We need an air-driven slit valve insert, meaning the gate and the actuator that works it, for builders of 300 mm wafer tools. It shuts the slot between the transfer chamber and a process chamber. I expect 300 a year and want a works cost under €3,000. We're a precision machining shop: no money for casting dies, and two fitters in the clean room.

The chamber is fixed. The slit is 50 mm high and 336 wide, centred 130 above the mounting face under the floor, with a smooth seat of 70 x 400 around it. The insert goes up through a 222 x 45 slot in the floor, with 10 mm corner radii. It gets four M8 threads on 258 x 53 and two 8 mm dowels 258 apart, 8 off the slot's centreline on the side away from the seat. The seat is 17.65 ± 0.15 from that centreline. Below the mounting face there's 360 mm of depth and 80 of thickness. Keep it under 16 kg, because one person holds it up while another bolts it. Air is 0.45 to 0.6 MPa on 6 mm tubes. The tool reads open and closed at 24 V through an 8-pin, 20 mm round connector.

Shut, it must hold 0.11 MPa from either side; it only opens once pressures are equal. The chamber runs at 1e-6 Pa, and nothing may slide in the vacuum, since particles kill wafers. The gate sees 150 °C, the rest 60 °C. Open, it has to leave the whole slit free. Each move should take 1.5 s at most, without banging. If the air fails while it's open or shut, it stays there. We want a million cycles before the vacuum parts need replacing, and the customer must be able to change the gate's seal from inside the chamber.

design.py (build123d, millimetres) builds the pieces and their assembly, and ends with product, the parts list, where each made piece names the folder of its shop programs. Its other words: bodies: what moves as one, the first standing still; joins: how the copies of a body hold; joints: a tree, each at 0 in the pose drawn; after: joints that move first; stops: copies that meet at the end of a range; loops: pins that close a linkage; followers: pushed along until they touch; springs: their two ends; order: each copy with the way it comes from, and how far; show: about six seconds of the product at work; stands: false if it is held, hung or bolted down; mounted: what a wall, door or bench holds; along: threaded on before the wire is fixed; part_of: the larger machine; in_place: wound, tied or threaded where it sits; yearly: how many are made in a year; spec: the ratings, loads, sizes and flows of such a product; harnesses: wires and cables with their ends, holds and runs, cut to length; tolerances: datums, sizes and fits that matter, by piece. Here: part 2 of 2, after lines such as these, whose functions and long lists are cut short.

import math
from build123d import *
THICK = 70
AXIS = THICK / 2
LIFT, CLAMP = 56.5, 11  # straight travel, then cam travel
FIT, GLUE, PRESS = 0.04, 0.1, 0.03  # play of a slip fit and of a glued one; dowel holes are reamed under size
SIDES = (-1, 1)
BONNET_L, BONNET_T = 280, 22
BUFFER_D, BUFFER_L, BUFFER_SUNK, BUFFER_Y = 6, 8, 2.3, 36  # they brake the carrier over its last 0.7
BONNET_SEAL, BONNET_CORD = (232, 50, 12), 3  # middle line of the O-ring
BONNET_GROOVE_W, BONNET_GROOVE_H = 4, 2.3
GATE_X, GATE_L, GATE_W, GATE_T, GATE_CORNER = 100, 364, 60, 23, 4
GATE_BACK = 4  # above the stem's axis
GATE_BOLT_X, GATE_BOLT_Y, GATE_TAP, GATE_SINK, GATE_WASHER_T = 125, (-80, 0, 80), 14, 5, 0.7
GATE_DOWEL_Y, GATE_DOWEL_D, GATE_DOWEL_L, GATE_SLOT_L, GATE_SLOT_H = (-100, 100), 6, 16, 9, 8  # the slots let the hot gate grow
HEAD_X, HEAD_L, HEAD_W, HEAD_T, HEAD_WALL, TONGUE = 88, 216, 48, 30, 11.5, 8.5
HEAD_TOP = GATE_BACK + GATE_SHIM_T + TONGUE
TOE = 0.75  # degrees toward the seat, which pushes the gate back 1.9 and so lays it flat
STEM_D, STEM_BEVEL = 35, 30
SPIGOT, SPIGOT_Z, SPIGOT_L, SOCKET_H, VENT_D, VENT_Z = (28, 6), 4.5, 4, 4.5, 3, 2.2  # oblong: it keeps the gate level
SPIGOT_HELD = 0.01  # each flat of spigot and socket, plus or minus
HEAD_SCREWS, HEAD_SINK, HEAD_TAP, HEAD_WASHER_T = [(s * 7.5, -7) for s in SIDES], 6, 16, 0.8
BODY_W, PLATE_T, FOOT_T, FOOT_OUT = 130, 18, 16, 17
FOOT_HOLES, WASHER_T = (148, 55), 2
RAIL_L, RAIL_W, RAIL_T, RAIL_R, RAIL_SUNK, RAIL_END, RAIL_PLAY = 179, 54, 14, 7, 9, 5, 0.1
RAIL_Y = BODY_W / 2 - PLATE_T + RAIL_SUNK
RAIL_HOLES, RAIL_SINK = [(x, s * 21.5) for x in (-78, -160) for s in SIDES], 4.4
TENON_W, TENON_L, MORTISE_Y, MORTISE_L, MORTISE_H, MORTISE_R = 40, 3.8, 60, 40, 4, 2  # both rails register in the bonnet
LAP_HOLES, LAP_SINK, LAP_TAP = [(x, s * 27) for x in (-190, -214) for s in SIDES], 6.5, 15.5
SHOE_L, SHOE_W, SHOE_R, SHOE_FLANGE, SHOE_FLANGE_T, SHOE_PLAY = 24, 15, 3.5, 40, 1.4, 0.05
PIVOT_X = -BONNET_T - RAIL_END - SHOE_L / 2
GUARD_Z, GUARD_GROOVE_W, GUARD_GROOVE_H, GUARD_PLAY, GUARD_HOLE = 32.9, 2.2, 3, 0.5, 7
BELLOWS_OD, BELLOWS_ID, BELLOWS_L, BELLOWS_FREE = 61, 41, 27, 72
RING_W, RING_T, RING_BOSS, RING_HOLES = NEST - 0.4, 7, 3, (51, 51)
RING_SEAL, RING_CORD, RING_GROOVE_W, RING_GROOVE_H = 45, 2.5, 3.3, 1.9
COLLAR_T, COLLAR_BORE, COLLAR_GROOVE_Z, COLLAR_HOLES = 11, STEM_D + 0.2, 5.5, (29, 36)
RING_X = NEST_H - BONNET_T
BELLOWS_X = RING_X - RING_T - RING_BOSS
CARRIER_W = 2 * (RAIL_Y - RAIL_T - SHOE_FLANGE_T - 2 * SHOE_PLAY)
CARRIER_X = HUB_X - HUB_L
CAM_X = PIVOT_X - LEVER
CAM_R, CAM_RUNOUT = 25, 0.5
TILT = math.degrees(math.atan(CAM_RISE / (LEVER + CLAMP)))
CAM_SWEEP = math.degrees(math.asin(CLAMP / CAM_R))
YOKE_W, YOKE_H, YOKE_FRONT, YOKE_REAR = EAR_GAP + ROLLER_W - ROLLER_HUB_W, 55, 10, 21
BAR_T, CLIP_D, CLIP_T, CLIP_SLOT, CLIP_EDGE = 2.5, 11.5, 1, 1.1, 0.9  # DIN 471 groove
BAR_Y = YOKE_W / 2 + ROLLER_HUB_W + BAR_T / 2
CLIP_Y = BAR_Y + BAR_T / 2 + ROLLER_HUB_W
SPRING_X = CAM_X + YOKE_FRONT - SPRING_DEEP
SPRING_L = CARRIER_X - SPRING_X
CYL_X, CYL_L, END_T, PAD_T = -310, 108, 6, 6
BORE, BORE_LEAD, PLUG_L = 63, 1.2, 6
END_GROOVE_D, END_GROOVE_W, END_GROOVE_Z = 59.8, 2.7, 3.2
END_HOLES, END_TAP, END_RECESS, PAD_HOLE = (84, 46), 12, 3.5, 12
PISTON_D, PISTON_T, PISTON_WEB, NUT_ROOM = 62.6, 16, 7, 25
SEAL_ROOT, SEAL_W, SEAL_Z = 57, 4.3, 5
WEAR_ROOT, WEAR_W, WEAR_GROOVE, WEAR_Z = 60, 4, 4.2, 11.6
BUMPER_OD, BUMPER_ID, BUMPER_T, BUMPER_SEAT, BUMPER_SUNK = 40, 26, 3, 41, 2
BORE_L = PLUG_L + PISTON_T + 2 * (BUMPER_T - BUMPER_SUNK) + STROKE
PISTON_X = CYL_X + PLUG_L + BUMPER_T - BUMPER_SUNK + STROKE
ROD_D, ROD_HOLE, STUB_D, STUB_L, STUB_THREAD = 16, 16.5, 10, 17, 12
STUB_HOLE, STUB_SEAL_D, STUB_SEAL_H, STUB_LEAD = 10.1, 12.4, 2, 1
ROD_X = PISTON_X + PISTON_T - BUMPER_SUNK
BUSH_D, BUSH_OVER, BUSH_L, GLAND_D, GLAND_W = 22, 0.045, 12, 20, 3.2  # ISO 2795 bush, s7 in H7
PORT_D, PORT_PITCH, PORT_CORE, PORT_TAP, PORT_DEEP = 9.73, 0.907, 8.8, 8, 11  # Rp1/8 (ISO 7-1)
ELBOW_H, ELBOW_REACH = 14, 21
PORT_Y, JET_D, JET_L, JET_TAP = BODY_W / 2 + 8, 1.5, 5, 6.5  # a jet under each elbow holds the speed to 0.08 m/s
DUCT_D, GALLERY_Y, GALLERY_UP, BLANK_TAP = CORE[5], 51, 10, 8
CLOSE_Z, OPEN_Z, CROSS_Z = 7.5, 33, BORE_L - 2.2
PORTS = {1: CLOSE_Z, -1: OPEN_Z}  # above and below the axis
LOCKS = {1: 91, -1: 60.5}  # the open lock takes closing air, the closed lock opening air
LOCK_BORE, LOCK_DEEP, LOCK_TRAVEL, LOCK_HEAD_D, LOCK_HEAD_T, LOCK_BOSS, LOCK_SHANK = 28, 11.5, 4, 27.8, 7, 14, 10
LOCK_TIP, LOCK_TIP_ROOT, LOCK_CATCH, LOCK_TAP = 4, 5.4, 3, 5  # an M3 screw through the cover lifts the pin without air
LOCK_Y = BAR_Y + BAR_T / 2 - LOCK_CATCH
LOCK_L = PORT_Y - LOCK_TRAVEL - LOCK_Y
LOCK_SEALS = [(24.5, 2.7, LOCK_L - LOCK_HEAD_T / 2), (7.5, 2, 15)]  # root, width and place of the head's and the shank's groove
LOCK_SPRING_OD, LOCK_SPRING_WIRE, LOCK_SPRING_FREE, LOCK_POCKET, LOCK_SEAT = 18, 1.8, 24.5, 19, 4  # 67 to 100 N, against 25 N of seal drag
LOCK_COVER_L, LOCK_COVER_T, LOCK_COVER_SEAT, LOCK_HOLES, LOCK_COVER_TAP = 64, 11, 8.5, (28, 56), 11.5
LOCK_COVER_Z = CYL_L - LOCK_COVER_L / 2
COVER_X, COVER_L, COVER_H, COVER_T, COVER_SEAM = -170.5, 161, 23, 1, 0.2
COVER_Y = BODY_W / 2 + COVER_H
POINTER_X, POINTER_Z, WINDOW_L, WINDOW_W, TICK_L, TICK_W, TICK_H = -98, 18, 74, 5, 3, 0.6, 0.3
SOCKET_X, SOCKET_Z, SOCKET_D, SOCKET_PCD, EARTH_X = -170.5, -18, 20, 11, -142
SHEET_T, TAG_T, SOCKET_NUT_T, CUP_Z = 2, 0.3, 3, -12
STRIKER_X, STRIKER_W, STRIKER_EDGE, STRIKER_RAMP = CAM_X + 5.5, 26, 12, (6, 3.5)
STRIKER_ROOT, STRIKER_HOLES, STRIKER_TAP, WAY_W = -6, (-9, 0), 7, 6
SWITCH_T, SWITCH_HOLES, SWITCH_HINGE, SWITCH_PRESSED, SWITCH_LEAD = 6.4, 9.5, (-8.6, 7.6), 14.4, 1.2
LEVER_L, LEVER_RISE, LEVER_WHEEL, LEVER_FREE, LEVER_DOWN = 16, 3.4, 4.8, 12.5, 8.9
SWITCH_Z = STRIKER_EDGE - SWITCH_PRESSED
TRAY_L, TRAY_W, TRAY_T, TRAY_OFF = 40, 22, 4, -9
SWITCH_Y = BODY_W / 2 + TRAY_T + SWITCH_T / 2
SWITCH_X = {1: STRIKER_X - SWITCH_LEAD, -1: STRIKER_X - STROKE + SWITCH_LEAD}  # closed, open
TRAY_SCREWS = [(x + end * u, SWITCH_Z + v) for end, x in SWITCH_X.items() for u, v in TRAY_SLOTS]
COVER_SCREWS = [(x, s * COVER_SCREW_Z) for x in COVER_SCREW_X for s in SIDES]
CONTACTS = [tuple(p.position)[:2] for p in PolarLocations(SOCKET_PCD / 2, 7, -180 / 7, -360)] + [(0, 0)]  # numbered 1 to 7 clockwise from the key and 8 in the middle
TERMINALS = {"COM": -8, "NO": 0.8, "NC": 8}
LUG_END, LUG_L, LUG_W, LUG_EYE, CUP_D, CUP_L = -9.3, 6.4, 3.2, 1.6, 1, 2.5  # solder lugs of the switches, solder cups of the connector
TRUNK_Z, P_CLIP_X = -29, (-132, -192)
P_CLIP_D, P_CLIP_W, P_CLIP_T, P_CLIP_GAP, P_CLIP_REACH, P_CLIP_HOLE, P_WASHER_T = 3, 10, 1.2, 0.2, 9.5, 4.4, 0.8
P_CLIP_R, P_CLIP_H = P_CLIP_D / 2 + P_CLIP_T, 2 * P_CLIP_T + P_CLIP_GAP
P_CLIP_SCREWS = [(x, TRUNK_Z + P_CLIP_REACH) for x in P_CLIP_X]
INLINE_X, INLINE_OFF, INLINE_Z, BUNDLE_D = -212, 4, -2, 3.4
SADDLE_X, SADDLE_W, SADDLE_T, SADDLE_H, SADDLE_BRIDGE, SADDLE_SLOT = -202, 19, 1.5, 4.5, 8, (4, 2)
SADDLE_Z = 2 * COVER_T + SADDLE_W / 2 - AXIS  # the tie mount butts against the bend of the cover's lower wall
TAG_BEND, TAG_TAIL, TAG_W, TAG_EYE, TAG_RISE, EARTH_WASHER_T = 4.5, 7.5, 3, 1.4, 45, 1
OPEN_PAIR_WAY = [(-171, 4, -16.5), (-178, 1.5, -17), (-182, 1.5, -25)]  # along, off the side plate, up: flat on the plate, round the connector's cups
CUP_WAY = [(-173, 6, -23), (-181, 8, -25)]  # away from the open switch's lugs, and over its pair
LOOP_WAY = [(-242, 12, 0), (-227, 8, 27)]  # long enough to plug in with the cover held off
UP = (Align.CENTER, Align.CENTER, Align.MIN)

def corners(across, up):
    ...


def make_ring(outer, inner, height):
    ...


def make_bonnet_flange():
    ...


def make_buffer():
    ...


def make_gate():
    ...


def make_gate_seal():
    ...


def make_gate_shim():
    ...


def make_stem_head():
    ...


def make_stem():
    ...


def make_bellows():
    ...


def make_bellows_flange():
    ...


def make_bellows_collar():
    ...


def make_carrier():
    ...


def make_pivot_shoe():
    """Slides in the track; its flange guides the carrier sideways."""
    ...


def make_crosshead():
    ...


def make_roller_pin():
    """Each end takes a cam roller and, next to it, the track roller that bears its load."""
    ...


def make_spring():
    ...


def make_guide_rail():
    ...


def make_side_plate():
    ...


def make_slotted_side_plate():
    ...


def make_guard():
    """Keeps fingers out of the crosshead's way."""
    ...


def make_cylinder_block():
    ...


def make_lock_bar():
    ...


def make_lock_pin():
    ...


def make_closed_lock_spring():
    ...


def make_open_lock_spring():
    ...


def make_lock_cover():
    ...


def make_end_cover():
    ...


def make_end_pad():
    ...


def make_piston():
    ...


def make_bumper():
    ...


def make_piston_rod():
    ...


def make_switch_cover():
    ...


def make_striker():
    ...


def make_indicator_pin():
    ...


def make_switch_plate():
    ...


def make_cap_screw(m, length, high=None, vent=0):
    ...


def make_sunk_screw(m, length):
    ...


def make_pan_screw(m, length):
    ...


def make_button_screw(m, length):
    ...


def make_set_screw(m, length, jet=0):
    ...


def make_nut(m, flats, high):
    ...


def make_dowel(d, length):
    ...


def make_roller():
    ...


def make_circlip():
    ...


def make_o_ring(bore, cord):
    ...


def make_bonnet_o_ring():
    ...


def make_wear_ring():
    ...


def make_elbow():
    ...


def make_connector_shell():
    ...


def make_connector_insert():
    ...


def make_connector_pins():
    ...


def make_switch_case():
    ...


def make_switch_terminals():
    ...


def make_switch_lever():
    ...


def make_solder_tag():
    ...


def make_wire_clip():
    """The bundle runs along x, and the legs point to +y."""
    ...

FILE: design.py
def make_tie_mount():
    with BuildPart() as mount:
        with BuildSketch():
            RectangleRounded(SADDLE_W, SADDLE_W, 2)
        extrude(amount=SADDLE_T)
        Box(SADDLE_BRIDGE, SADDLE_BRIDGE, SADDLE_H, align=UP)
        with Locations((0, 0, SADDLE_T)):
            Box(SADDLE_SLOT[0], SADDLE_BRIDGE, SADDLE_SLOT[1], align=UP, mode=Mode.SUBTRACT)
    return mount.part


# Places: a piece's z points toward the gate, toward the cylinder, or out of side s.


def point(x, y=0, z=0):
    return (x, y, AXIS + z)


def fore(x, y=0, z=0):
    return Plane(point(x, y, z), (0, 1, 0), (1, 0, 0)).location


def aft(x, y=0, z=0):
    return Plane(point(x, y, z), (0, -1, 0), (-1, 0, 0)).location


def side(s, x, out, z=0):
    return Plane(point(x, s * out, z), (1, 0, 0), (0, s, 0)).location


def near(x, out, z=0):
    return side(-1, x, out, z)


HEAD = Pos(point(HEAD_X)) * Rot(Y=TOE)
GATE = HEAD * Pos(GATE_X + GATE_W / 2 - HEAD_X, 0, GATE_BACK - GATE_T)
GATE_BOLTS = [HEAD * Pos(GATE_BOLT_X - HEAD_X, y, HEAD_TOP - GATE_SINK) for y in GATE_BOLT_Y]
SWITCHES = [near(x, SWITCH_Y, SWITCH_Z) * Rot(Y=90 - 90 * end) for end, x in SWITCH_X.items()]
CONNECTOR = near(SOCKET_X, COVER_Y, SOCKET_Z)
EARTH = side(1, EARTH_X, COVER_T - COVER_Y, SOCKET_Z)
TAG_TIP = Pos(X=-TAG_BEND) * Rot(Y=TAG_RISE) * Pos(X=-TAG_TAIL)  # bent up, so that the iron reaches it
SADDLE = side(1, SADDLE_X, COVER_T - COVER_Y, SADDLE_Z)
HEAD_BOLTS = [fore(HEAD_X + HEAD_WALL - HEAD_SINK, y, z) for y, z in HEAD_SCREWS]
PLUGS = [fore(CYL_X + CYL_L, GALLERY_Y, up * GALLERY_UP) for up in SIDES] + [side(1, CYL_X + CROSS_Z, PORT_Y - LOCK_DEEP - 0.3, -GALLERY_UP)]
LOCK_PINS = [side(1, CYL_X + LOCKS[-1], LOCK_Y), side(1, CYL_X + LOCKS[1], LOCK_Y + LOCK_CATCH)]  # closed, open

if __name__ == "__main__":
    m3x6 = make_pan_screw(3, 6)
    assembly = Compound(children=[
        aft(0) * make_bonnet_flange(),  # Bonnet flange-1
        aft(BONNET_CORD / 2 - BONNET_GROOVE_H) * make_bonnet_o_ring(),  # Bonnet O-ring-1
        GATE * make_gate(),  # Gate-1
        GATE * make_gate_seal(),  # Gate seal-1
        *[place * make_ring(10, 6.4, GATE_WASHER_T) for place in GATE_BOLTS],  # Gate washer
        *[place * Pos(Z=GATE_WASHER_T) * make_cap_screw(6, 16, 4, 1.5) for place in GATE_BOLTS],  # Gate screw
        HEAD * Pos(GATE_X - HEAD_X, 0, GATE_BACK) * make_gate_shim(),  # Gate shim-1
        *[HEAD * Pos(GATE_BOLT_X - HEAD_X, y, HEAD_TOP - GATE_DOWEL_L) * make_dowel(GATE_DOWEL_D, GATE_DOWEL_L) for y in GATE_DOWEL_Y],  # Gate dowel
        HEAD * make_stem_head(),  # Stem head-1
        *[place * make_ring(13, 8.4, HEAD_WASHER_T) for place in HEAD_BOLTS],  # Head washer
        *[place * Pos(Z=HEAD_WASHER_T) * make_cap_screw(8, 20, 5, 1.5) for place in HEAD_BOLTS],  # Head screw
        fore(CARRIER_X) * make_stem(),  # Stem-1
        aft(RING_X) * make_bellows_flange(),  # Bellows flange-1
        aft(RING_X - RING_GROOVE_H / 2) * make_o_ring(RING_SEAL, RING_CORD),  # Flange O-ring-1
        *[aft(RING_X - RING_T, y, z) * make_cap_screw(4, 12) for y, z in corners(*RING_HOLES)],  # Bellows screw
        aft(BELLOWS_X) * make_bellows(),  # Bellows-1
        aft(BELLOWS_X - BELLOWS_L) * make_bellows_collar(),  # Bellows collar-1
        aft(BELLOWS_X - BELLOWS_L - COLLAR_GROOVE_Z) * make_o_ring(STEM_D, RING_CORD),  # Stem O-ring-1
        near(PIVOT_X, 0) * make_carrier(),  # Carrier-1
        *[aft(CARRIER_X, y, z) * make_cap_screw(4, 45) for y, z in corners(*COLLAR_HOLES)],  # Collar screw
        *[side(s, PIVOT_X, CARRIER_W / 2 + SHOE_PLAY) * make_pivot_shoe() for s in SIDES],  # Pivot shoe
        *[aft(BUFFER_SUNK - BONNET_T, s * BUFFER_Y) * make_buffer() for s in SIDES],  # Buffer
        near(CAM_X, 0) * make_roller_pin(),  # Roller pin-1
        *[side(s, CAM_X, YOKE_W / 2) * make_roller() for s in SIDES],  # Cam roller
        near(CAM_X, BAR_Y - BAR_T / 2) * make_ring(24, 13, BAR_T),  # Shim-1
        side(1, CAM_X, BAR_Y - BAR_T / 2) * make_lock_bar(),  # Lock bar-1
        *[side(s, CAM_X, BAR_Y + BAR_T / 2) * make_roller() for s in SIDES],  # Track roller
        *[side(s, CAM_X, CLIP_Y + CLIP_SLOT - CLIP_T) * make_circlip() for s in SIDES],  # Circlip
        *[fore(SPRING_X, y, z) * make_spring() for y, z in corners(*COLLAR_HOLES)],  # Spring
        fore(CAM_X) * make_crosshead(),  # Crosshead-1
        near(-BONNET_T, BODY_W / 2) * make_slotted_side_plate(),  # Slotted side plate-1
        side(1, -BONNET_T, BODY_W / 2) * make_side_plate(),  # Side plate-1
        *[Pos(point(0, 0, s * GUARD_Z - GUARD_GROOVE_W / 2)) * make_guard() for s in SIDES],  # Guard
        *[side(-s, -BONNET_T, -RAIL_Y) * make_guide_rail() for s in SIDES],  # Guide rail
        *[side(-s, x - BONNET_T, RAIL_T - RAIL_SINK - RAIL_Y, z) * make_cap_screw(4, 16) for s in SIDES for x, z in RAIL_HOLES],  # Rail screw
        *[aft(-BONNET_T - FOOT_T, y, z) * make_ring(12.7, 8.1, WASHER_T) for y, z in corners(*FOOT_HOLES)],  # Lock washer
        *[aft(-BONNET_T - FOOT_T - WASHER_T, y, z) * make_cap_screw(8, 30) for y, z in corners(*FOOT_HOLES)],  # Foot screw
        *[side(s, x - BONNET_T, BODY_W / 2 - LAP_SINK, z) * make_cap_screw(6, 25) for s in SIDES for x, z in LAP_HOLES],  # Plate screw
        fore(CYL_X) * make_cylinder_block(),  # Cylinder block-1
        aft(CYL_X + CYL_L) * make_ring(BUSH_D + BUSH_OVER, ROD_D, BUSH_L),  # Rod bush-1
        aft(CYL_X + CYL_L - BUSH_L - GLAND_W / 2) * make_o_ring(15.8, 2.4),  # Rod O-ring-1
        *[place * make_set_screw(6, 6) for place in PLUGS],  # Passage plug
        *[side(1, CYL_X + z, PORT_Y - PORT_DEEP, up * GALLERY_UP) * make_set_screw(5, JET_L, JET_D) for up, z in PORTS.items()],  # Air jet
        *[side(1, CYL_X + z, PORT_Y, up * GALLERY_UP) * Rot(Z=180) * make_elbow() for up, z in PORTS.items()],  # Air elbow
        *[place * make_lock_pin() for place in LOCK_PINS],  # Lock pin
        *[place * Pos(Z=LOCK_SEALS[0][2]) * make_o_ring(24, 2) for place in LOCK_PINS],  # Lock O-ring
        *[place * Pos(Z=LOCK_SEALS[1][2]) * make_o_ring(7.5, 1.5) for place in LOCK_PINS],  # Shank O-ring
        LOCK_PINS[0] * Pos(Z=LOCK_L - LOCK_SEAT) * make_closed_lock_spring(),  # Closed lock spring-1
        LOCK_PINS[1] * Pos(Z=LOCK_L - LOCK_SEAT) * make_open_lock_spring(),  # Open lock spring-1
        side(1, CYL_X + LOCK_COVER_Z, PORT_Y) * make_lock_cover(),  # Lock cover-1
        *[side(1, CYL_X + LOCK_COVER_Z + x, PORT_Y + LOCK_COVER_T, z) * make_cap_screw(4, 20) for z, x in corners(*LOCK_HOLES)],  # Lock cover screw
        fore(ROD_X) * make_piston_rod(),  # Piston rod-1
        fore(PISTON_X) * make_piston(),  # Piston-1
        fore(ROD_X - STUB_LEAD - STUB_SEAL_H / 2) * make_o_ring(9.8, 1.5),  # Stub O-ring-1
        aft(ROD_X - PISTON_WEB) * make_nut(STUB_D, 16, 8.4),  # Piston nut-1
        fore(PISTON_X + SEAL_Z) * make_o_ring(56, 3.55),  # Piston O-ring-1
        fore(PISTON_X + WEAR_Z - WEAR_W / 2) * make_wear_ring(),  # Wear ring-1
        fore(ROD_X) * make_bumper(),  # Bumper-1
        aft(PISTON_X + BUMPER_SUNK) * make_bumper(),  # Bumper-2
        fore(CYL_X) * make_end_cover(),  # End cover-1
        fore(CYL_X + END_GROOVE_Z) * make_o_ring(59.5, 2),  # Cover O-ring-1
        *[aft(CYL_X - END_T, y, z) * make_sunk_screw(5, 16) for y, z in corners(*END_HOLES)],  # End screw
        aft(CYL_X - END_T) * make_end_pad(),  # End pad-1
        Pos(point(STRIKER_X, 0, YOKE_H / 2)) * make_striker(),  # Striker-1
        *[Pos(point(STRIKER_X + x, 0, YOKE_H / 2 + SHEET_T)) * make_button_screw(3, 8) for x in STRIKER_HOLES],  # Striker screw
        near(POINTER_X, SWITCH_Y + SHEET_T / 2, POINTER_Z) * make_indicator_pin(),  # Indicator pin-1
        side(1, POINTER_X, SHEET_T / 2 - SWITCH_Y, POINTER_Z) * make_pan_screw(3, 8),  # Indicator screw-1
        *[near(x, BODY_W / 2, SWITCH_Z) * Rot(Z=90 - 90 * end) * make_switch_plate() for end, x in SWITCH_X.items()],  # Switch plate
        *[near(x, BODY_W / 2 + TRAY_T, z) * make_cap_screw(4, 10) for x, z in TRAY_SCREWS],  # Setting screw
        *[place * make_switch_case() for place in SWITCHES],  # Switch case
        *[place * make_switch_terminals() for place in SWITCHES],  # Switch terminals
        *[place * Pos(SWITCH_HINGE) * Rot(Z=LEVER_FREE - down) * make_switch_lever() for place, down in zip(SWITCHES, (LEVER_DOWN, 0))],  # Switch lever
        *[near(x + s * SWITCH_HOLES / 2, SWITCH_Y + SWITCH_T / 2, SWITCH_Z) * make_pan_screw(2, 10) for x in SWITCH_X.values() for s in SIDES],  # Switch screw
        *[near(x, BODY_W / 2, TRUNK_Z) * make_wire_clip() for x in P_CLIP_X],  # Wire clip
        *[near(x, BODY_W / 2 + P_CLIP_H, z) * make_ring(9, 4.3, P_WASHER_T) for x, z in P_CLIP_SCREWS],  # Clip washer
        *[near(x, BODY_W / 2 + P_CLIP_H + P_WASHER_T, z) * make_cap_screw(4, 10) for x, z in P_CLIP_SCREWS],  # Clip screw
        near(COVER_X, BODY_W / 2) * make_switch_cover(),  # Switch cover-1
        *[near(x, BODY_W / 2 + COVER_T, z) * m3x6 for x, z in COVER_SCREWS],  # Cover screw
        CONNECTOR * make_connector_shell(),  # Connector shell-1
        CONNECTOR * make_connector_insert(),  # Connector insert-1
        CONNECTOR * make_connector_pins(),  # Connector pins-1
        CONNECTOR * Pos(Z=-COVER_T - SOCKET_NUT_T) * make_nut(SOCKET_D, 23, SOCKET_NUT_T),  # Connector nut-1
        near(EARTH_X, COVER_Y, SOCKET_Z) * m3x6,  # Earth screw-1
        EARTH * make_solder_tag(),  # Solder tag-1
        EARTH * Pos(Z=TAG_T) * make_ring(5.6, 3.1, EARTH_WASHER_T),  # Earth washer-1
        EARTH * Pos(Z=TAG_T + EARTH_WASHER_T) * make_nut(3, 5.5, 2.4),  # Earth nut-1
        SADDLE * make_tie_mount(),  # Tie mount-1
    ])


def copies(name, last, first=1):
    return [f"{name}-{n}" for n in range(first, last + 1)]


def made(material, finish, *names):
    return {name: {"folder": name.lower().replace(" ", "_"), "material": material, "finish": finish} for name in names}


def unit(name, material, finish, grams, **more):
    return {"bought": name, "material": material, "finish": finish, "grams": grams, **more}


def thread(male, d, pitch, start, end):
    return [{"male": male, "d": d, "pitch": pitch, "from": [0, 0, start], "to": [0, 0, end]}]


def put(names, way=None, travel=40):
    step = {"put": [names] if isinstance(names, str) else names}
    return step | {"from": way, "travel": travel} if way else step


def tenoned(name, s):
    """A side enters the bonnet's mortise, and slides along it over shoe and roller."""
    return {"put": [name], "path": [[0, s * (PLATE_T + 1), 0], [-MORTISE_H, 0, 0], [0, s * 100, 0]]}


def spigot_flats(root, play=0):
    flats = [(SPIGOT[0] / 4, SPIGOT_Z + s * (SPIGOT[1] - play) / 2, SPIGOT_L / 2) for s in SIDES]
    return {"features": [{"at": (root * Pos(flat)).position, "place": SPIGOT_HELD} for flat in flats]}


def over(x, off, z):
    """A point under the switch cover, so far off the side plate."""
    return point(x, -BODY_W / 2 - off, z)


def soldered(copy, out, places):
    """Every joint has a heat-shrink sleeve."""
    pins = {str(pin): place.position for pin, place in places.items()}
    return {"on": copy, "by": "solder", "at": sum(pins.values(), Vector()) / len(pins), "out": out, "pins": pins}


def lugs(n):
    return soldered(f"Switch terminals-{n}", BELOW, {pin: SWITCHES[n - 1] * Pos(TERMINALS[pin], LUG_END) for pin in ("COM", "NO")})


def inline(mate, out):
    """Half of the latched, keyed plug pair with gold contacts at which the cover parts from the valve."""
    return {"by": "Micro-Fit 1x4", "mates": mate, "at": over(INLINE_X, INLINE_OFF, INLINE_Z), "out": out, "row": FORE}


FORE, AFT, NEAR, FAR, ABOVE, BELOW = (1, 0, 0), (-1, 0, 0), (0, -1, 0), (0, 1, 0), (0, 0, 1), (0, 0, -1)
AIR_BAR, SEAL_LOAD = 5, 2800  # 2200 N squeeze the bead to its stop, and the rest holds it there
GATE_LOAD = 3300  # 0.11 MPa from the seat's side is 2200 N within the bead, which then keeps 1100 N: 1.7 MPa on the seat
THRUST = round(AIR_BAR / 10 * math.pi * BORE**2 / 4)
UNLOCKED = {"closed lock": LOCK_TRAVEL}
UNCLAMPED = UNLOCKED | {"clamp": -CLAMP}
GATE_END = ["Stem-1", "Stem head-1", *copies("Head screw", 2), *copies("Head washer", 2), "Gate-1", "Gate seal-1", "Gate shim-1",
            *copies("Gate dowel", 2), *copies("Gate screw", 3), *copies("Gate washer", 3)]
IN_VACUUM = [*GATE_END, "Bonnet flange-1", "Bonnet O-ring-1", "Bellows flange-1", "Flange O-ring-1", "Bellows-1", "Bellows collar-1", "Stem O-ring-1"]
MICROSWITCH = "roller lever microswitch 20 x 10, gold contacts, 30 V 0.1 A"
PANEL_SOCKET = "round connector, 20 mm front-mount panel socket, 8 pins, 5 A"
SCREWS = {"Foot screw": "ISO4762 M8x30", "Plate screw": "ISO4762 M6x25", "Lock cover screw": "ISO4762 M4x20",
          "Collar screw": "ISO4762 M4x45", "Bellows screw": "ISO4762 M4x12", "Rail screw": "ISO4762 M4x16",
          "End screw": "ISO10642 M5x16", "Passage plug": "ISO4026 M6x6", "Gate dowel": "ISO2338 6x16", "Shim": "ISO7089 M12",
          "Striker screw": "ISO7380 M3x8", "Indicator screw": "ISO7045 M3x8", "Setting screw": "ISO4762 M4x10",
          "Cover screw": "ISO7045 M3x6", "Earth screw": "ISO7045 M3x6", "Switch screw": "ISO7045 M2x10",
          "Piston nut": "ISO4032 M10x1", "Earth nut": "ISO4032 M3", "Clip screw": "ISO4762 M4x10", "Clip washer": "ISO7089 M4"}
LOCKED = {"Piston rod-1": ["Crosshead-1", "Piston nut-1"], "Cylinder block-1": copies("Air jet", 2),
          "Bellows collar-1": copies("Collar screw", 4), "Crosshead-1": copies("Striker screw", 2), "Indicator pin-1": ["Indicator screw-1"],
          "Switch plate-1": copies("Switch screw", 2), "Switch plate-2": copies("Switch screw", 4, 3),
          "Slotted side plate-1": copies("Clip screw", 2), "Connector nut-1": ["Connector shell-1"]}
O_RINGS = {"Flange": "45x2.5", "Stem": "35x2.5", "Rod": "15.8x2.4", "Stub": "9.8x1.5", "Piston": "56x3.55", "Cover": "59.5x2",
           "Lock": "24x2", "Shank": "7.5x1.5"}
SIGNALS = {1: ("CLOSED_COM", "closed.COM", "brown"), 2: ("CLOSED", "closed.NO", "black"),
           3: ("OPEN_COM", "open.COM", "red"), 4: ("OPEN", "open.NO", "white")}  # two dry contacts, by pin of connector and plug pair
WIRE, SIGNAL_AMPS, EARTH_PIN = "AWG22 PTFE", 0.04, 8  # the tool's controller feeds 24 V, and earths the cover through the middle pin

product = {
    "name": "Slit valve insert with roller-cam actuator",
    "yearly": 300,
    "part_of": "wafer transfer chamber",
    "stands": False,
    "mounted": ["Bonnet flange-1"],
    "pieces": {
        **made("stainless steel 304", "stainless steel", "Bonnet flange", "Switch cover", "Striker", "Switch plate", "Indicator pin", "Gate shim"),
        **made("stainless steel 316L", "stainless steel", "Bellows flange", "Bellows collar"),
        **made("stainless steel 316LN", "stainless steel", "Stem", "Stem head"),
        **made("stainless steel 17-4PH", "stainless steel", "Bellows"),

        **made("aluminium 6061-T6", "aluminium", "Gate", "End cover", "Piston", "Guard", "Lock cover"),
        **made("aluminium 6061-T6", "nickel", "Side plate", "Slotted side plate"),
        **made("aluminium 6061-T6", "#5c523c anodised aluminium", "Cylinder block"),
        **made("aluminium 7075-T6", "aluminium", "Crosshead"),
        **made("stainless steel 440C", "ground steel", "Guide rail"),
        **made("case-hardening steel 16MnCr5", "blackened steel", "Carrier", "Roller pin"),
        **made("bronze CuSn12", "bronze", "Pivot shoe"),
        **made("stainless steel 420", "stainless steel", "Lock pin", "Lock bar"),
        **made("steel C45", "chrome", "Piston rod"),
        **made("spring steel", "steel", "Spring", "Closed lock spring", "Open lock spring"),
        **made("rubber FKM", "black rubber", "Gate seal"),  # 60 Shore A
        **made("rubber PU", "#c9b36a plastic", "End pad", "Bumper", "Buffer"),
        **{name: {"bought": size, "finish": "stainless steel"} for name, size in SCREWS.items()},
        **{f"{name} O-ring": {"bought": f"ORING {size}", "material": "rubber FKM"} for name, size in O_RINGS.items()},
        "Bonnet O-ring": unit("O-ring 165 x 3 FKM, laid oblong", "rubber FKM", "black rubber", 7),
        "Gate screw": unit("vented low head cap screw M6 x 16, A4", "stainless steel 316", "stainless steel", 5, threads=thread(True, 6, 1, 0, -16)),
        "Gate washer": unit("serrated safety washer M6, 6.4 x 10 x 0.7, A4", "stainless steel 316", "stainless steel", 0.3),
        "Lock washer": unit("spring lock washer M8, DIN 7980, square section, 8.1 x 12.7 x 2", "stainless steel", "stainless steel", 1),
        "Head screw": unit("vented low head cap screw M8 x 20, A4-80", "stainless steel 316", "stainless steel", 11, threads=thread(True, 8, 1.25, 0, -20)),
        "Head washer": unit("serrated safety washer M8, 8.4 x 13 x 0.8, A4", "stainless steel 316", "stainless steel", 0.5),
        "Track roller": unit("needle bearing track roller NATV 12 PP, sealed, 12 x 32 x 15", "bearing steel 100Cr6", "ground steel", 72),
        "Cam roller": unit("needle bearing cam roller NATV 12 PP, sealed, 12 x 32 x 15", "bearing steel 100Cr6", "ground steel", 72),
        "Circlip": unit("shaft circlip DIN 471 12 x 1, groove 11.5 x 1.1", "spring steel", "blackened spring steel", 0.5, flexible=True),
        "Air jet": unit("orifice set screw M5 x 5, bore 1.5", "brass", "brass", 0.6, threads=thread(True, 5, 0.8, 0, -JET_L)),
        "Rod bush": unit("sintered bronze bush 16 x 22 x 12", "sintered bronze", "bronze", 14),
        "Wear ring": unit("split piston guide ring 63 x 60 x 4", "PTFE", "grey plastic", 2.5, flexible=True),
        "Air elbow": unit("one-touch elbow R1/8, taper thread with sealant, 6 mm tube", "brass", "nickel", 13, threads=thread(True, PORT_D, PORT_PITCH, 0, -6)),
        "Switch case": unit(MICROSWITCH, "pbt", "black plastic", 1.3),
        "Switch terminals": unit(MICROSWITCH, "brass", "silver-plated", 0.3),
        "Switch lever": unit(MICROSWITCH, "stainless steel 301", "stainless steel", 0.25),
        "Connector shell": unit(PANEL_SOCKET, "brass", "nickel", 15, threads=thread(True, SOCKET_D, 1, 0, -9)),
        "Connector insert": unit(PANEL_SOCKET, "phenolic", "black plastic", 2.4),
        "Connector pins": unit(PANEL_SOCKET, "brass", "silver-plated", 2.2),
        "Connector nut": unit("panel nut M20 x 1", "brass", "nickel", 3, threads=thread(False, SOCKET_D, 1, 0, SOCKET_NUT_T)),
        "Solder tag": unit("earthing solder tag M3, tail bent up 45 deg", "brass, tinned", "tinned", 0.1),
        "Earth washer": unit("spring lock washer M3, DIN 7980, square section, 3.1 x 5.6 x 1", "stainless steel", "stainless steel", 0.1),
        "Wire clip": unit("nylon P-clip 3 mm, 10 wide, M4, black", "pa6", "black plastic", 0.5, flexible=True),
        "Tie mount": unit("cable tie mount 19 x 19, nylon, for bonding, ties to 3.6 wide", "pa66", "white plastic", 0.7),
    },
    "tolerances": {  # these flats level the gate; each pair is finished in one pass and gauged
        "Stem": spigot_flats(Pos(Z=HEAD_X - CARRIER_X), FIT),
        "Stem head": spigot_flats(Rot(Y=-TOE) * Plane.YZ.location),
    },
    "bodies": {  # every roller also turns on its pin, on needles
        "frame": ["Bonnet flange-1"],
        "drive": ["Piston-1", "Piston rod-1", "Piston nut-1", "Piston O-ring-1", "Stub O-ring-1", "Wear ring-1", *copies("Bumper", 2),
                  "Crosshead-1", "Roller pin-1", "Shim-1", "Lock bar-1", *copies("Track roller", 2), *copies("Circlip", 2),
                  "Striker-1", *copies("Striker screw", 2), "Indicator pin-1", "Indicator screw-1"],
        "pivot": copies("Pivot shoe", 2),
        "stem": [*GATE_END, "Carrier-1", "Bellows collar-1", "Stem O-ring-1", *copies("Collar screw", 4)],
        "closed pin": ["Lock pin-1", "Lock O-ring-1", "Shank O-ring-1"],
        "open pin": ["Lock pin-2", "Lock O-ring-2", "Shank O-ring-2"],
        "cam rollers": copies("Cam roller", 2),
        "closed lever": ["Switch lever-1"],
        "open lever": ["Switch lever-2"],
    },
    "joins": [
        ["Bellows-1", "Bellows flange-1", "weld"],  # laser edge weld on the lip; its moving end is welded to the collar likewise
        ["Gate seal-1", "Gate-1", "overmould"],
        ["Stem-1", "Carrier-1", "press"],  # shrunk with the carrier at 160 C and the stem chilled in liquid nitrogen, in a fixture that holds the spigot parallel to the trunnions
        *[[pin, "Stem head-1", "press"] for pin in copies("Gate dowel", 2)],
        *[[clip, "Roller pin-1", "snap"] for clip in copies("Circlip", 2)],
        ["Rod bush-1", "Cylinder block-1", "press"], ["Connector insert-1", "Connector shell-1", "press"],
        ["Bonnet O-ring-1", "Bonnet flange-1", "press"],  # only stretched onto the groove's inner wall
        *[[plug, "Cylinder block-1", "glue"] for plug in copies("Passage plug", 3)],  # thread sealant
        *[[screw, nut, "glue"] for nut, screws in LOCKED.items() for screw in screws],  # thread locker
        ["Bumper-1", "Piston-1", "glue"], ["Bumper-2", "Piston-1", "glue"], ["End pad-1", "End cover-1", "glue"],
        *[[buffer, "Bonnet flange-1", "glue"] for buffer in copies("Buffer", 2)],
        ["Tie mount-1", "Switch cover-1", "glue"],  # epoxy on roughened faces, so that nothing shows outside
    ],
    "joints": [  # one piston stroke is lift and clamp in turn; the springs set the sequence; without air a lock pin holds either end
        {"name": "lift", "type": "slide", "on": "frame", "moves": "pivot", "at": point(PIVOT_X), "axis": FORE, "range": [-LIFT, 0], "after": UNCLAMPED},
        {"name": "clamp", "type": "slide", "on": "pivot", "moves": "drive", "at": point(ROD_X), "axis": FORE, "range": [-CLAMP, 0], "after": UNLOCKED},
        {"name": "tilt", "type": "hinge", "on": "pivot", "moves": "stem", "at": point(PIVOT_X), "axis": FAR, "range": [-TILT, 0]},
        {"name": "cam", "type": "hinge", "on": "stem", "moves": "cam rollers", "at": point(CAM_X, 0, CAM_R), "axis": FAR, "range": [0, CAM_SWEEP]},  # they roll along the slot's arc
        {"name": "closed lock", "type": "slide", "on": "frame", "moves": "closed pin", "at": LOCK_PINS[0].position, "axis": FAR, "range": [0, LOCK_TRAVEL]},
        {"name": "open lock", "type": "slide", "on": "frame", "moves": "open pin", "at": LOCK_PINS[1].position, "axis": FAR,
         "range": [-LOCK_CATCH, LOCK_TRAVEL - LOCK_CATCH], "after": UNCLAMPED | {"lift": -LIFT}},
        {"name": "closed switch", "type": "hinge", "on": "frame", "moves": "closed lever", "at": (SWITCHES[0] * Pos(SWITCH_HINGE)).position, "axis": FAR, "range": [-LEVER_DOWN, 0]},
        {"name": "open switch", "type": "hinge", "on": "frame", "moves": "open lever", "at": (SWITCHES[1] * Pos(SWITCH_HINGE)).position, "axis": NEAR, "range": [0, LEVER_DOWN]},
    ],
    "stops": [
        {"joint": "clamp", "at": 0, "between": ["Bumper-1", "Cylinder block-1"]},
        {"joint": "clamp", "at": -CLAMP, "between": ["Cam roller-1", "Carrier-1"]},
        {"joint": "lift", "at": 0, "between": ["Pivot shoe-1", "Guide rail-1"]},
        {"joint": "lift", "at": -LIFT, "between": ["Bumper-2", "End cover-1"]},
        {"joint": "closed lock", "at": 0, "between": ["Lock pin-1", "Cylinder block-1"]},
        {"joint": "closed lock", "at": LOCK_TRAVEL, "between": ["Lock pin-1", "Lock cover-1"]},
        {"joint": "open lock", "at": -LOCK_CATCH, "between": ["Lock pin-2", "Cylinder block-1"]},
        {"joint": "open lock", "at": LOCK_TRAVEL - LOCK_CATCH, "between": ["Lock pin-2", "Lock cover-1"]},
    ],
    "loops": [{"between": ["cam rollers", "drive"], "at": point(CAM_X), "axis": FAR}],
    "followers": [
        {"joint": "closed switch", "between": ["Switch lever-1", "Striker-1"], "toward": -1},
        {"joint": "open switch", "between": ["Switch lever-2", "Striker-1"], "toward": -1},
    ],
    "springs": [
        {"copy": "Bellows-1", "from": ["frame", point(BELLOWS_X)], "to": ["stem", point(BELLOWS_X - BELLOWS_L)]},
        *[{"copy": copy, "from": ["drive", point(SPRING_X, y, z)], "to": ["stem", point(SPRING_X + SPRING_L, y, z)]}
          for copy, (y, z) in zip(copies("Spring", 4), corners(*COLLAR_HOLES))],
        *[{"copy": f"{end.title()} lock spring-1", "from": [f"{end} pin", (place * Pos(Z=LOCK_L - LOCK_SEAT)).position],
           "to": ["frame", point(place.position.X, PORT_Y + LOCK_COVER_SEAT)]} for end, place in zip(("closed", "open"), LOCK_PINS)],
    ],
    "harnesses": [
        {"name": "Switches", "after": "Switch screw-4",
         "ends": {"closed": lugs(1), "open": lugs(2), "plug": inline("Cover.plug", BELOW)},
         "holds": {f"clip {n}": {"by": f"Wire clip-{n}", "at": over(x, P_CLIP_R, TRUNK_Z), "along": AFT} for n, x in enumerate(P_CLIP_X, 1)},
         "runs": [{"via": ["closed", 33, "clip 1", P_CLIP_X[0] - P_CLIP_X[1], "clip 2", 33, "plug"], "cover": "braid"},
                  {"via": ["open", 35, *[over(*p) for p in OPEN_PAIR_WAY], "clip 2"], "dressed": True}],
         "wires": [[net, lug, f"plug.{pin}", f"{WIRE} {colour}", SIGNAL_AMPS] for pin, (net, lug, colour) in SIGNALS.items()]},
        {"name": "Cover", "after": "Tie mount-1",
         "ends": {"socket": soldered("Connector pins-1", FAR, {pin: CONNECTOR * Pos(*CONTACTS[pin - 1], CUP_Z) for pin in (*SIGNALS, EARTH_PIN)}),
                  "earth": soldered("Solder tag-1", -(EARTH * TAG_TIP).x_axis.direction, {1: EARTH * TAG_TIP}),
                  "plug": inline("Switches.plug", ABOVE) | {"after": "@cover"}},
         "holds": {"tie": {"tie": "Tie mount-1", "at": (SADDLE * Pos(Z=SADDLE_H + BUNDLE_D / 2)).position, "along": AFT}},
         "runs": [["socket", 25, "earth"],
                  {"via": ["socket", 39, *[over(*p) for p in CUP_WAY], "tie"], "cover": "braid", "dressed": True},
                  {"via": ["tie", 110, *[over(*p) for p in LOOP_WAY], "plug"], "cover": "braid"}],
         "wires": [*[[net, f"socket.{pin}", f"plug.{pin}", f"{WIRE} {colour}", SIGNAL_AMPS] for pin, (net, _, colour) in SIGNALS.items()],
                   ["FE", f"socket.{EARTH_PIN}", "earth.1", f"{WIRE} green-yellow"]]},
    ],
    "order": [
        put("Bonnet flange-1"),
        {"group": "bellows", "steps": [put("Bellows flange-1"), put("Bellows-1", AFT), put("Bellows collar-1", AFT),
                                       put("Flange O-ring-1", FORE), put("Stem O-ring-1", AFT)]},
        put("@bellows", AFT), put(copies("Bellows screw", 4), AFT, 60),
        put(copies("Buffer", 2), AFT),
        {"group": "stem", "steps": [put("Carrier-1"), put("Stem-1", FORE, 80)]},
        put("@stem", AFT, 170), put(copies("Collar screw", 4), AFT, 90), put("Pivot shoe-1", NEAR), put("Pivot shoe-2", FAR),
        put(copies("Spring", 4), AFT, 60), put("Crosshead-1", AFT, 60), put("Roller pin-1", NEAR, 120),
        put("Cam roller-1", NEAR), put("Shim-1", NEAR), put("Track roller-1", NEAR), put("Circlip-1", NEAR),
        put("Cam roller-2", FAR), put("Lock bar-1", FAR), put("Track roller-2", FAR), put("Circlip-2", FAR),
        {"group": "near side", "steps": [put("Slotted side plate-1"), put("Guide rail-1", FAR), put(copies("Rail screw", 4), FAR)]},
        {"group": "far side", "steps": [put("Side plate-1"), put("Guide rail-2", NEAR), put(copies("Rail screw", 8, 5), NEAR)]},
        tenoned("@near side", -1), tenoned("@far side", 1),
        put(copies("Lock washer", 4), AFT), put(copies("Foot screw", 4), AFT), put(copies("Guard", 2), AFT, 240),
        {"group": "cylinder", "steps": [
            put("Cylinder block-1"), put("Rod O-ring-1", FORE), put("Rod bush-1", FORE), put(copies("Passage plug", 2), FORE), put("Passage plug-3", FAR),
            {"group": "piston", "steps": [put("Piston rod-1"), put("Stub O-ring-1", AFT), put("Piston-1", AFT), put("Piston nut-1", AFT),  # a sleeve takes the ring over the thread; nut 10 N m
                                          put("Piston O-ring-1", AFT), put("Wear ring-1", FORE), put("Bumper-1", FORE, 120), put("Bumper-2", AFT)]},
            put("@piston", AFT, 200)]},
        put("@cylinder", AFT, 80),  # keys into the forks; the rod is screwed into the crosshead by the piston nut
        {"group": "end", "steps": [put("End cover-1"), put("Cover O-ring-1", FORE)]},
        put("@end", AFT), put(copies("End screw", 4), AFT), put("End pad-1", AFT),
        put(copies("Plate screw", 4), NEAR), put(copies("Plate screw", 8, 5), FAR),
        put(copies("Air jet", 2), FAR), put(copies("Air elbow", 2), FAR),
        *[{"group": f"lock {n}", "steps": [put(f"Lock pin-{n}"), put(f"Lock O-ring-{n}", FAR), put(f"Shank O-ring-{n}", NEAR)]} for n in (1, 2)],
        put("@lock 1", FAR), put("@lock 2", FAR), put(["Closed lock spring-1", "Open lock spring-1"], FAR),
        put("Lock cover-1", FAR), put(copies("Lock cover screw", 4), FAR),
        {"group": "striker", "steps": [put("Striker-1"), put("Indicator pin-1", NEAR), put("Indicator screw-1", FAR, 60)]},
        put("@striker", NEAR, 60), put(copies("Striker screw", 2), ABOVE),  # through the guard's holes
        put(copies("Switch plate", 2), NEAR), put(copies("Setting screw", 4), NEAR),
        *[put([f"Switch case-{n}", f"Switch terminals-{n}", f"Switch lever-{n}"], NEAR) for n in (1, 2)],
        put(copies("Switch screw", 4), NEAR),
        put(copies("Wire clip", 2), NEAR), put(copies("Clip washer", 2), NEAR), put(copies("Clip screw", 2), NEAR),
        {"group": "cover", "steps": [put("Switch cover-1"), put(["Connector shell-1", "Connector insert-1", "Connector pins-1"], NEAR),
                                     put("Connector nut-1", FAR), put("Earth screw-1", NEAR), put("Solder tag-1", FAR), put("Earth washer-1", FAR),
                                     put("Earth nut-1", FAR), put("Tie mount-1", FAR)]},
        put("@cover", NEAR), put(copies("Cover screw", 4), NEAR),
        {"put": ["Bonnet O-ring-1"], "in_place": "opened"},
        {"group": "head", "steps": [put("Stem head-1"), put(copies("Gate dowel", 2), GATE.z_axis.direction)]},
        put("@head", FORE), put(copies("Head washer", 2), FORE, 50), put(copies("Head screw", 2), FORE, 70),
        {"group": "gate", "steps": [put("Gate-1"), put("Gate seal-1", -GATE.z_axis.direction)]},  # vulcanised in the groove
        put("Gate shim-1", -GATE.z_axis.direction), put("@gate", -GATE.z_axis.direction),
        *[put(copies(name, 3), GATE.z_axis.direction) for name in ("Gate washer", "Gate screw")],
    ],
    "show": [
        {"move": UNLOCKED, "seconds": 0.3}, {"move": {"clamp": -CLAMP}, "seconds": 0.8}, {"move": {"lift": -LIFT}, "seconds": 1.6},
        {"move": {"open lock": -LOCK_CATCH}, "seconds": 0.3}, {"move": {"open lock": 0}, "seconds": 0.3},
        {"move": {"lift": 0}, "seconds": 1.6}, {"move": {"clamp": 0}, "seconds": 0.8}, {"move": {"closed lock": 0}, "seconds": 0.3},
    ],
    "spec": {
        "size": [484, GATE_L, THICK], "grams": 14000, "wafer": 300, "volts": 24,
        "bar": AIR_BAR, "mbar": 1e-8, "bake_c": 150, "range_c": [15, 60],  # only the gate bears 150 C, the actuator 60
        "vacuum": IN_VACUUM, "wetted": IN_VACUUM, "meets": ["N2", "Ar"],  # and traces of process gas
        "mates": [["Gate-1", "slit 300", GATE.position, -GATE.z_axis.direction],  # it covers the chamber's slit, whose seat pushes this face back to 17.65 from the stem's axis
                  ["Bonnet flange-1", "bonnet face, 4 bolts on 258 x 53, 2 dowels", point(0), FORE],
                  ["Cylinder block-1", "G1/8"]],  # two ports Rp1/8
        "work": [{"drive": "lift", "by": "fluid", "out": "lift", "travel": LIFT, "rated": THRUST},
                 {"drive": "clamp", "by": "fluid", "out": "tilt", "travel": round(TILT, 1), "newtons": SEAL_LOAD * (GATE_X + GATE_W / 2 - PIVOT_X), "rated": THRUST}],  # the load comes only at the end of the swing
        "loads": [{"on": "Gate-1", "newtons": GATE_LOAD, "way": ABOVE, "at": GATE.position},
                  {"in": "Cylinder block-1", "bar": 6}],
        "flows": [{"of": "air", "bar": AIR_BAR, "bore": JET_D, "in": point(CYL_X + PORTS[up] - ELBOW_REACH + 2, PORT_Y + ELBOW_H, up * GALLERY_UP),
                   "out": point(CYL_X + room, BORE / 2 - 5), "open": UNCLAMPED | {"lift": -LIFT / 2}} for up, room in ((1, PLUG_L + 5), (-1, BORE_L - 5))],
    },
}
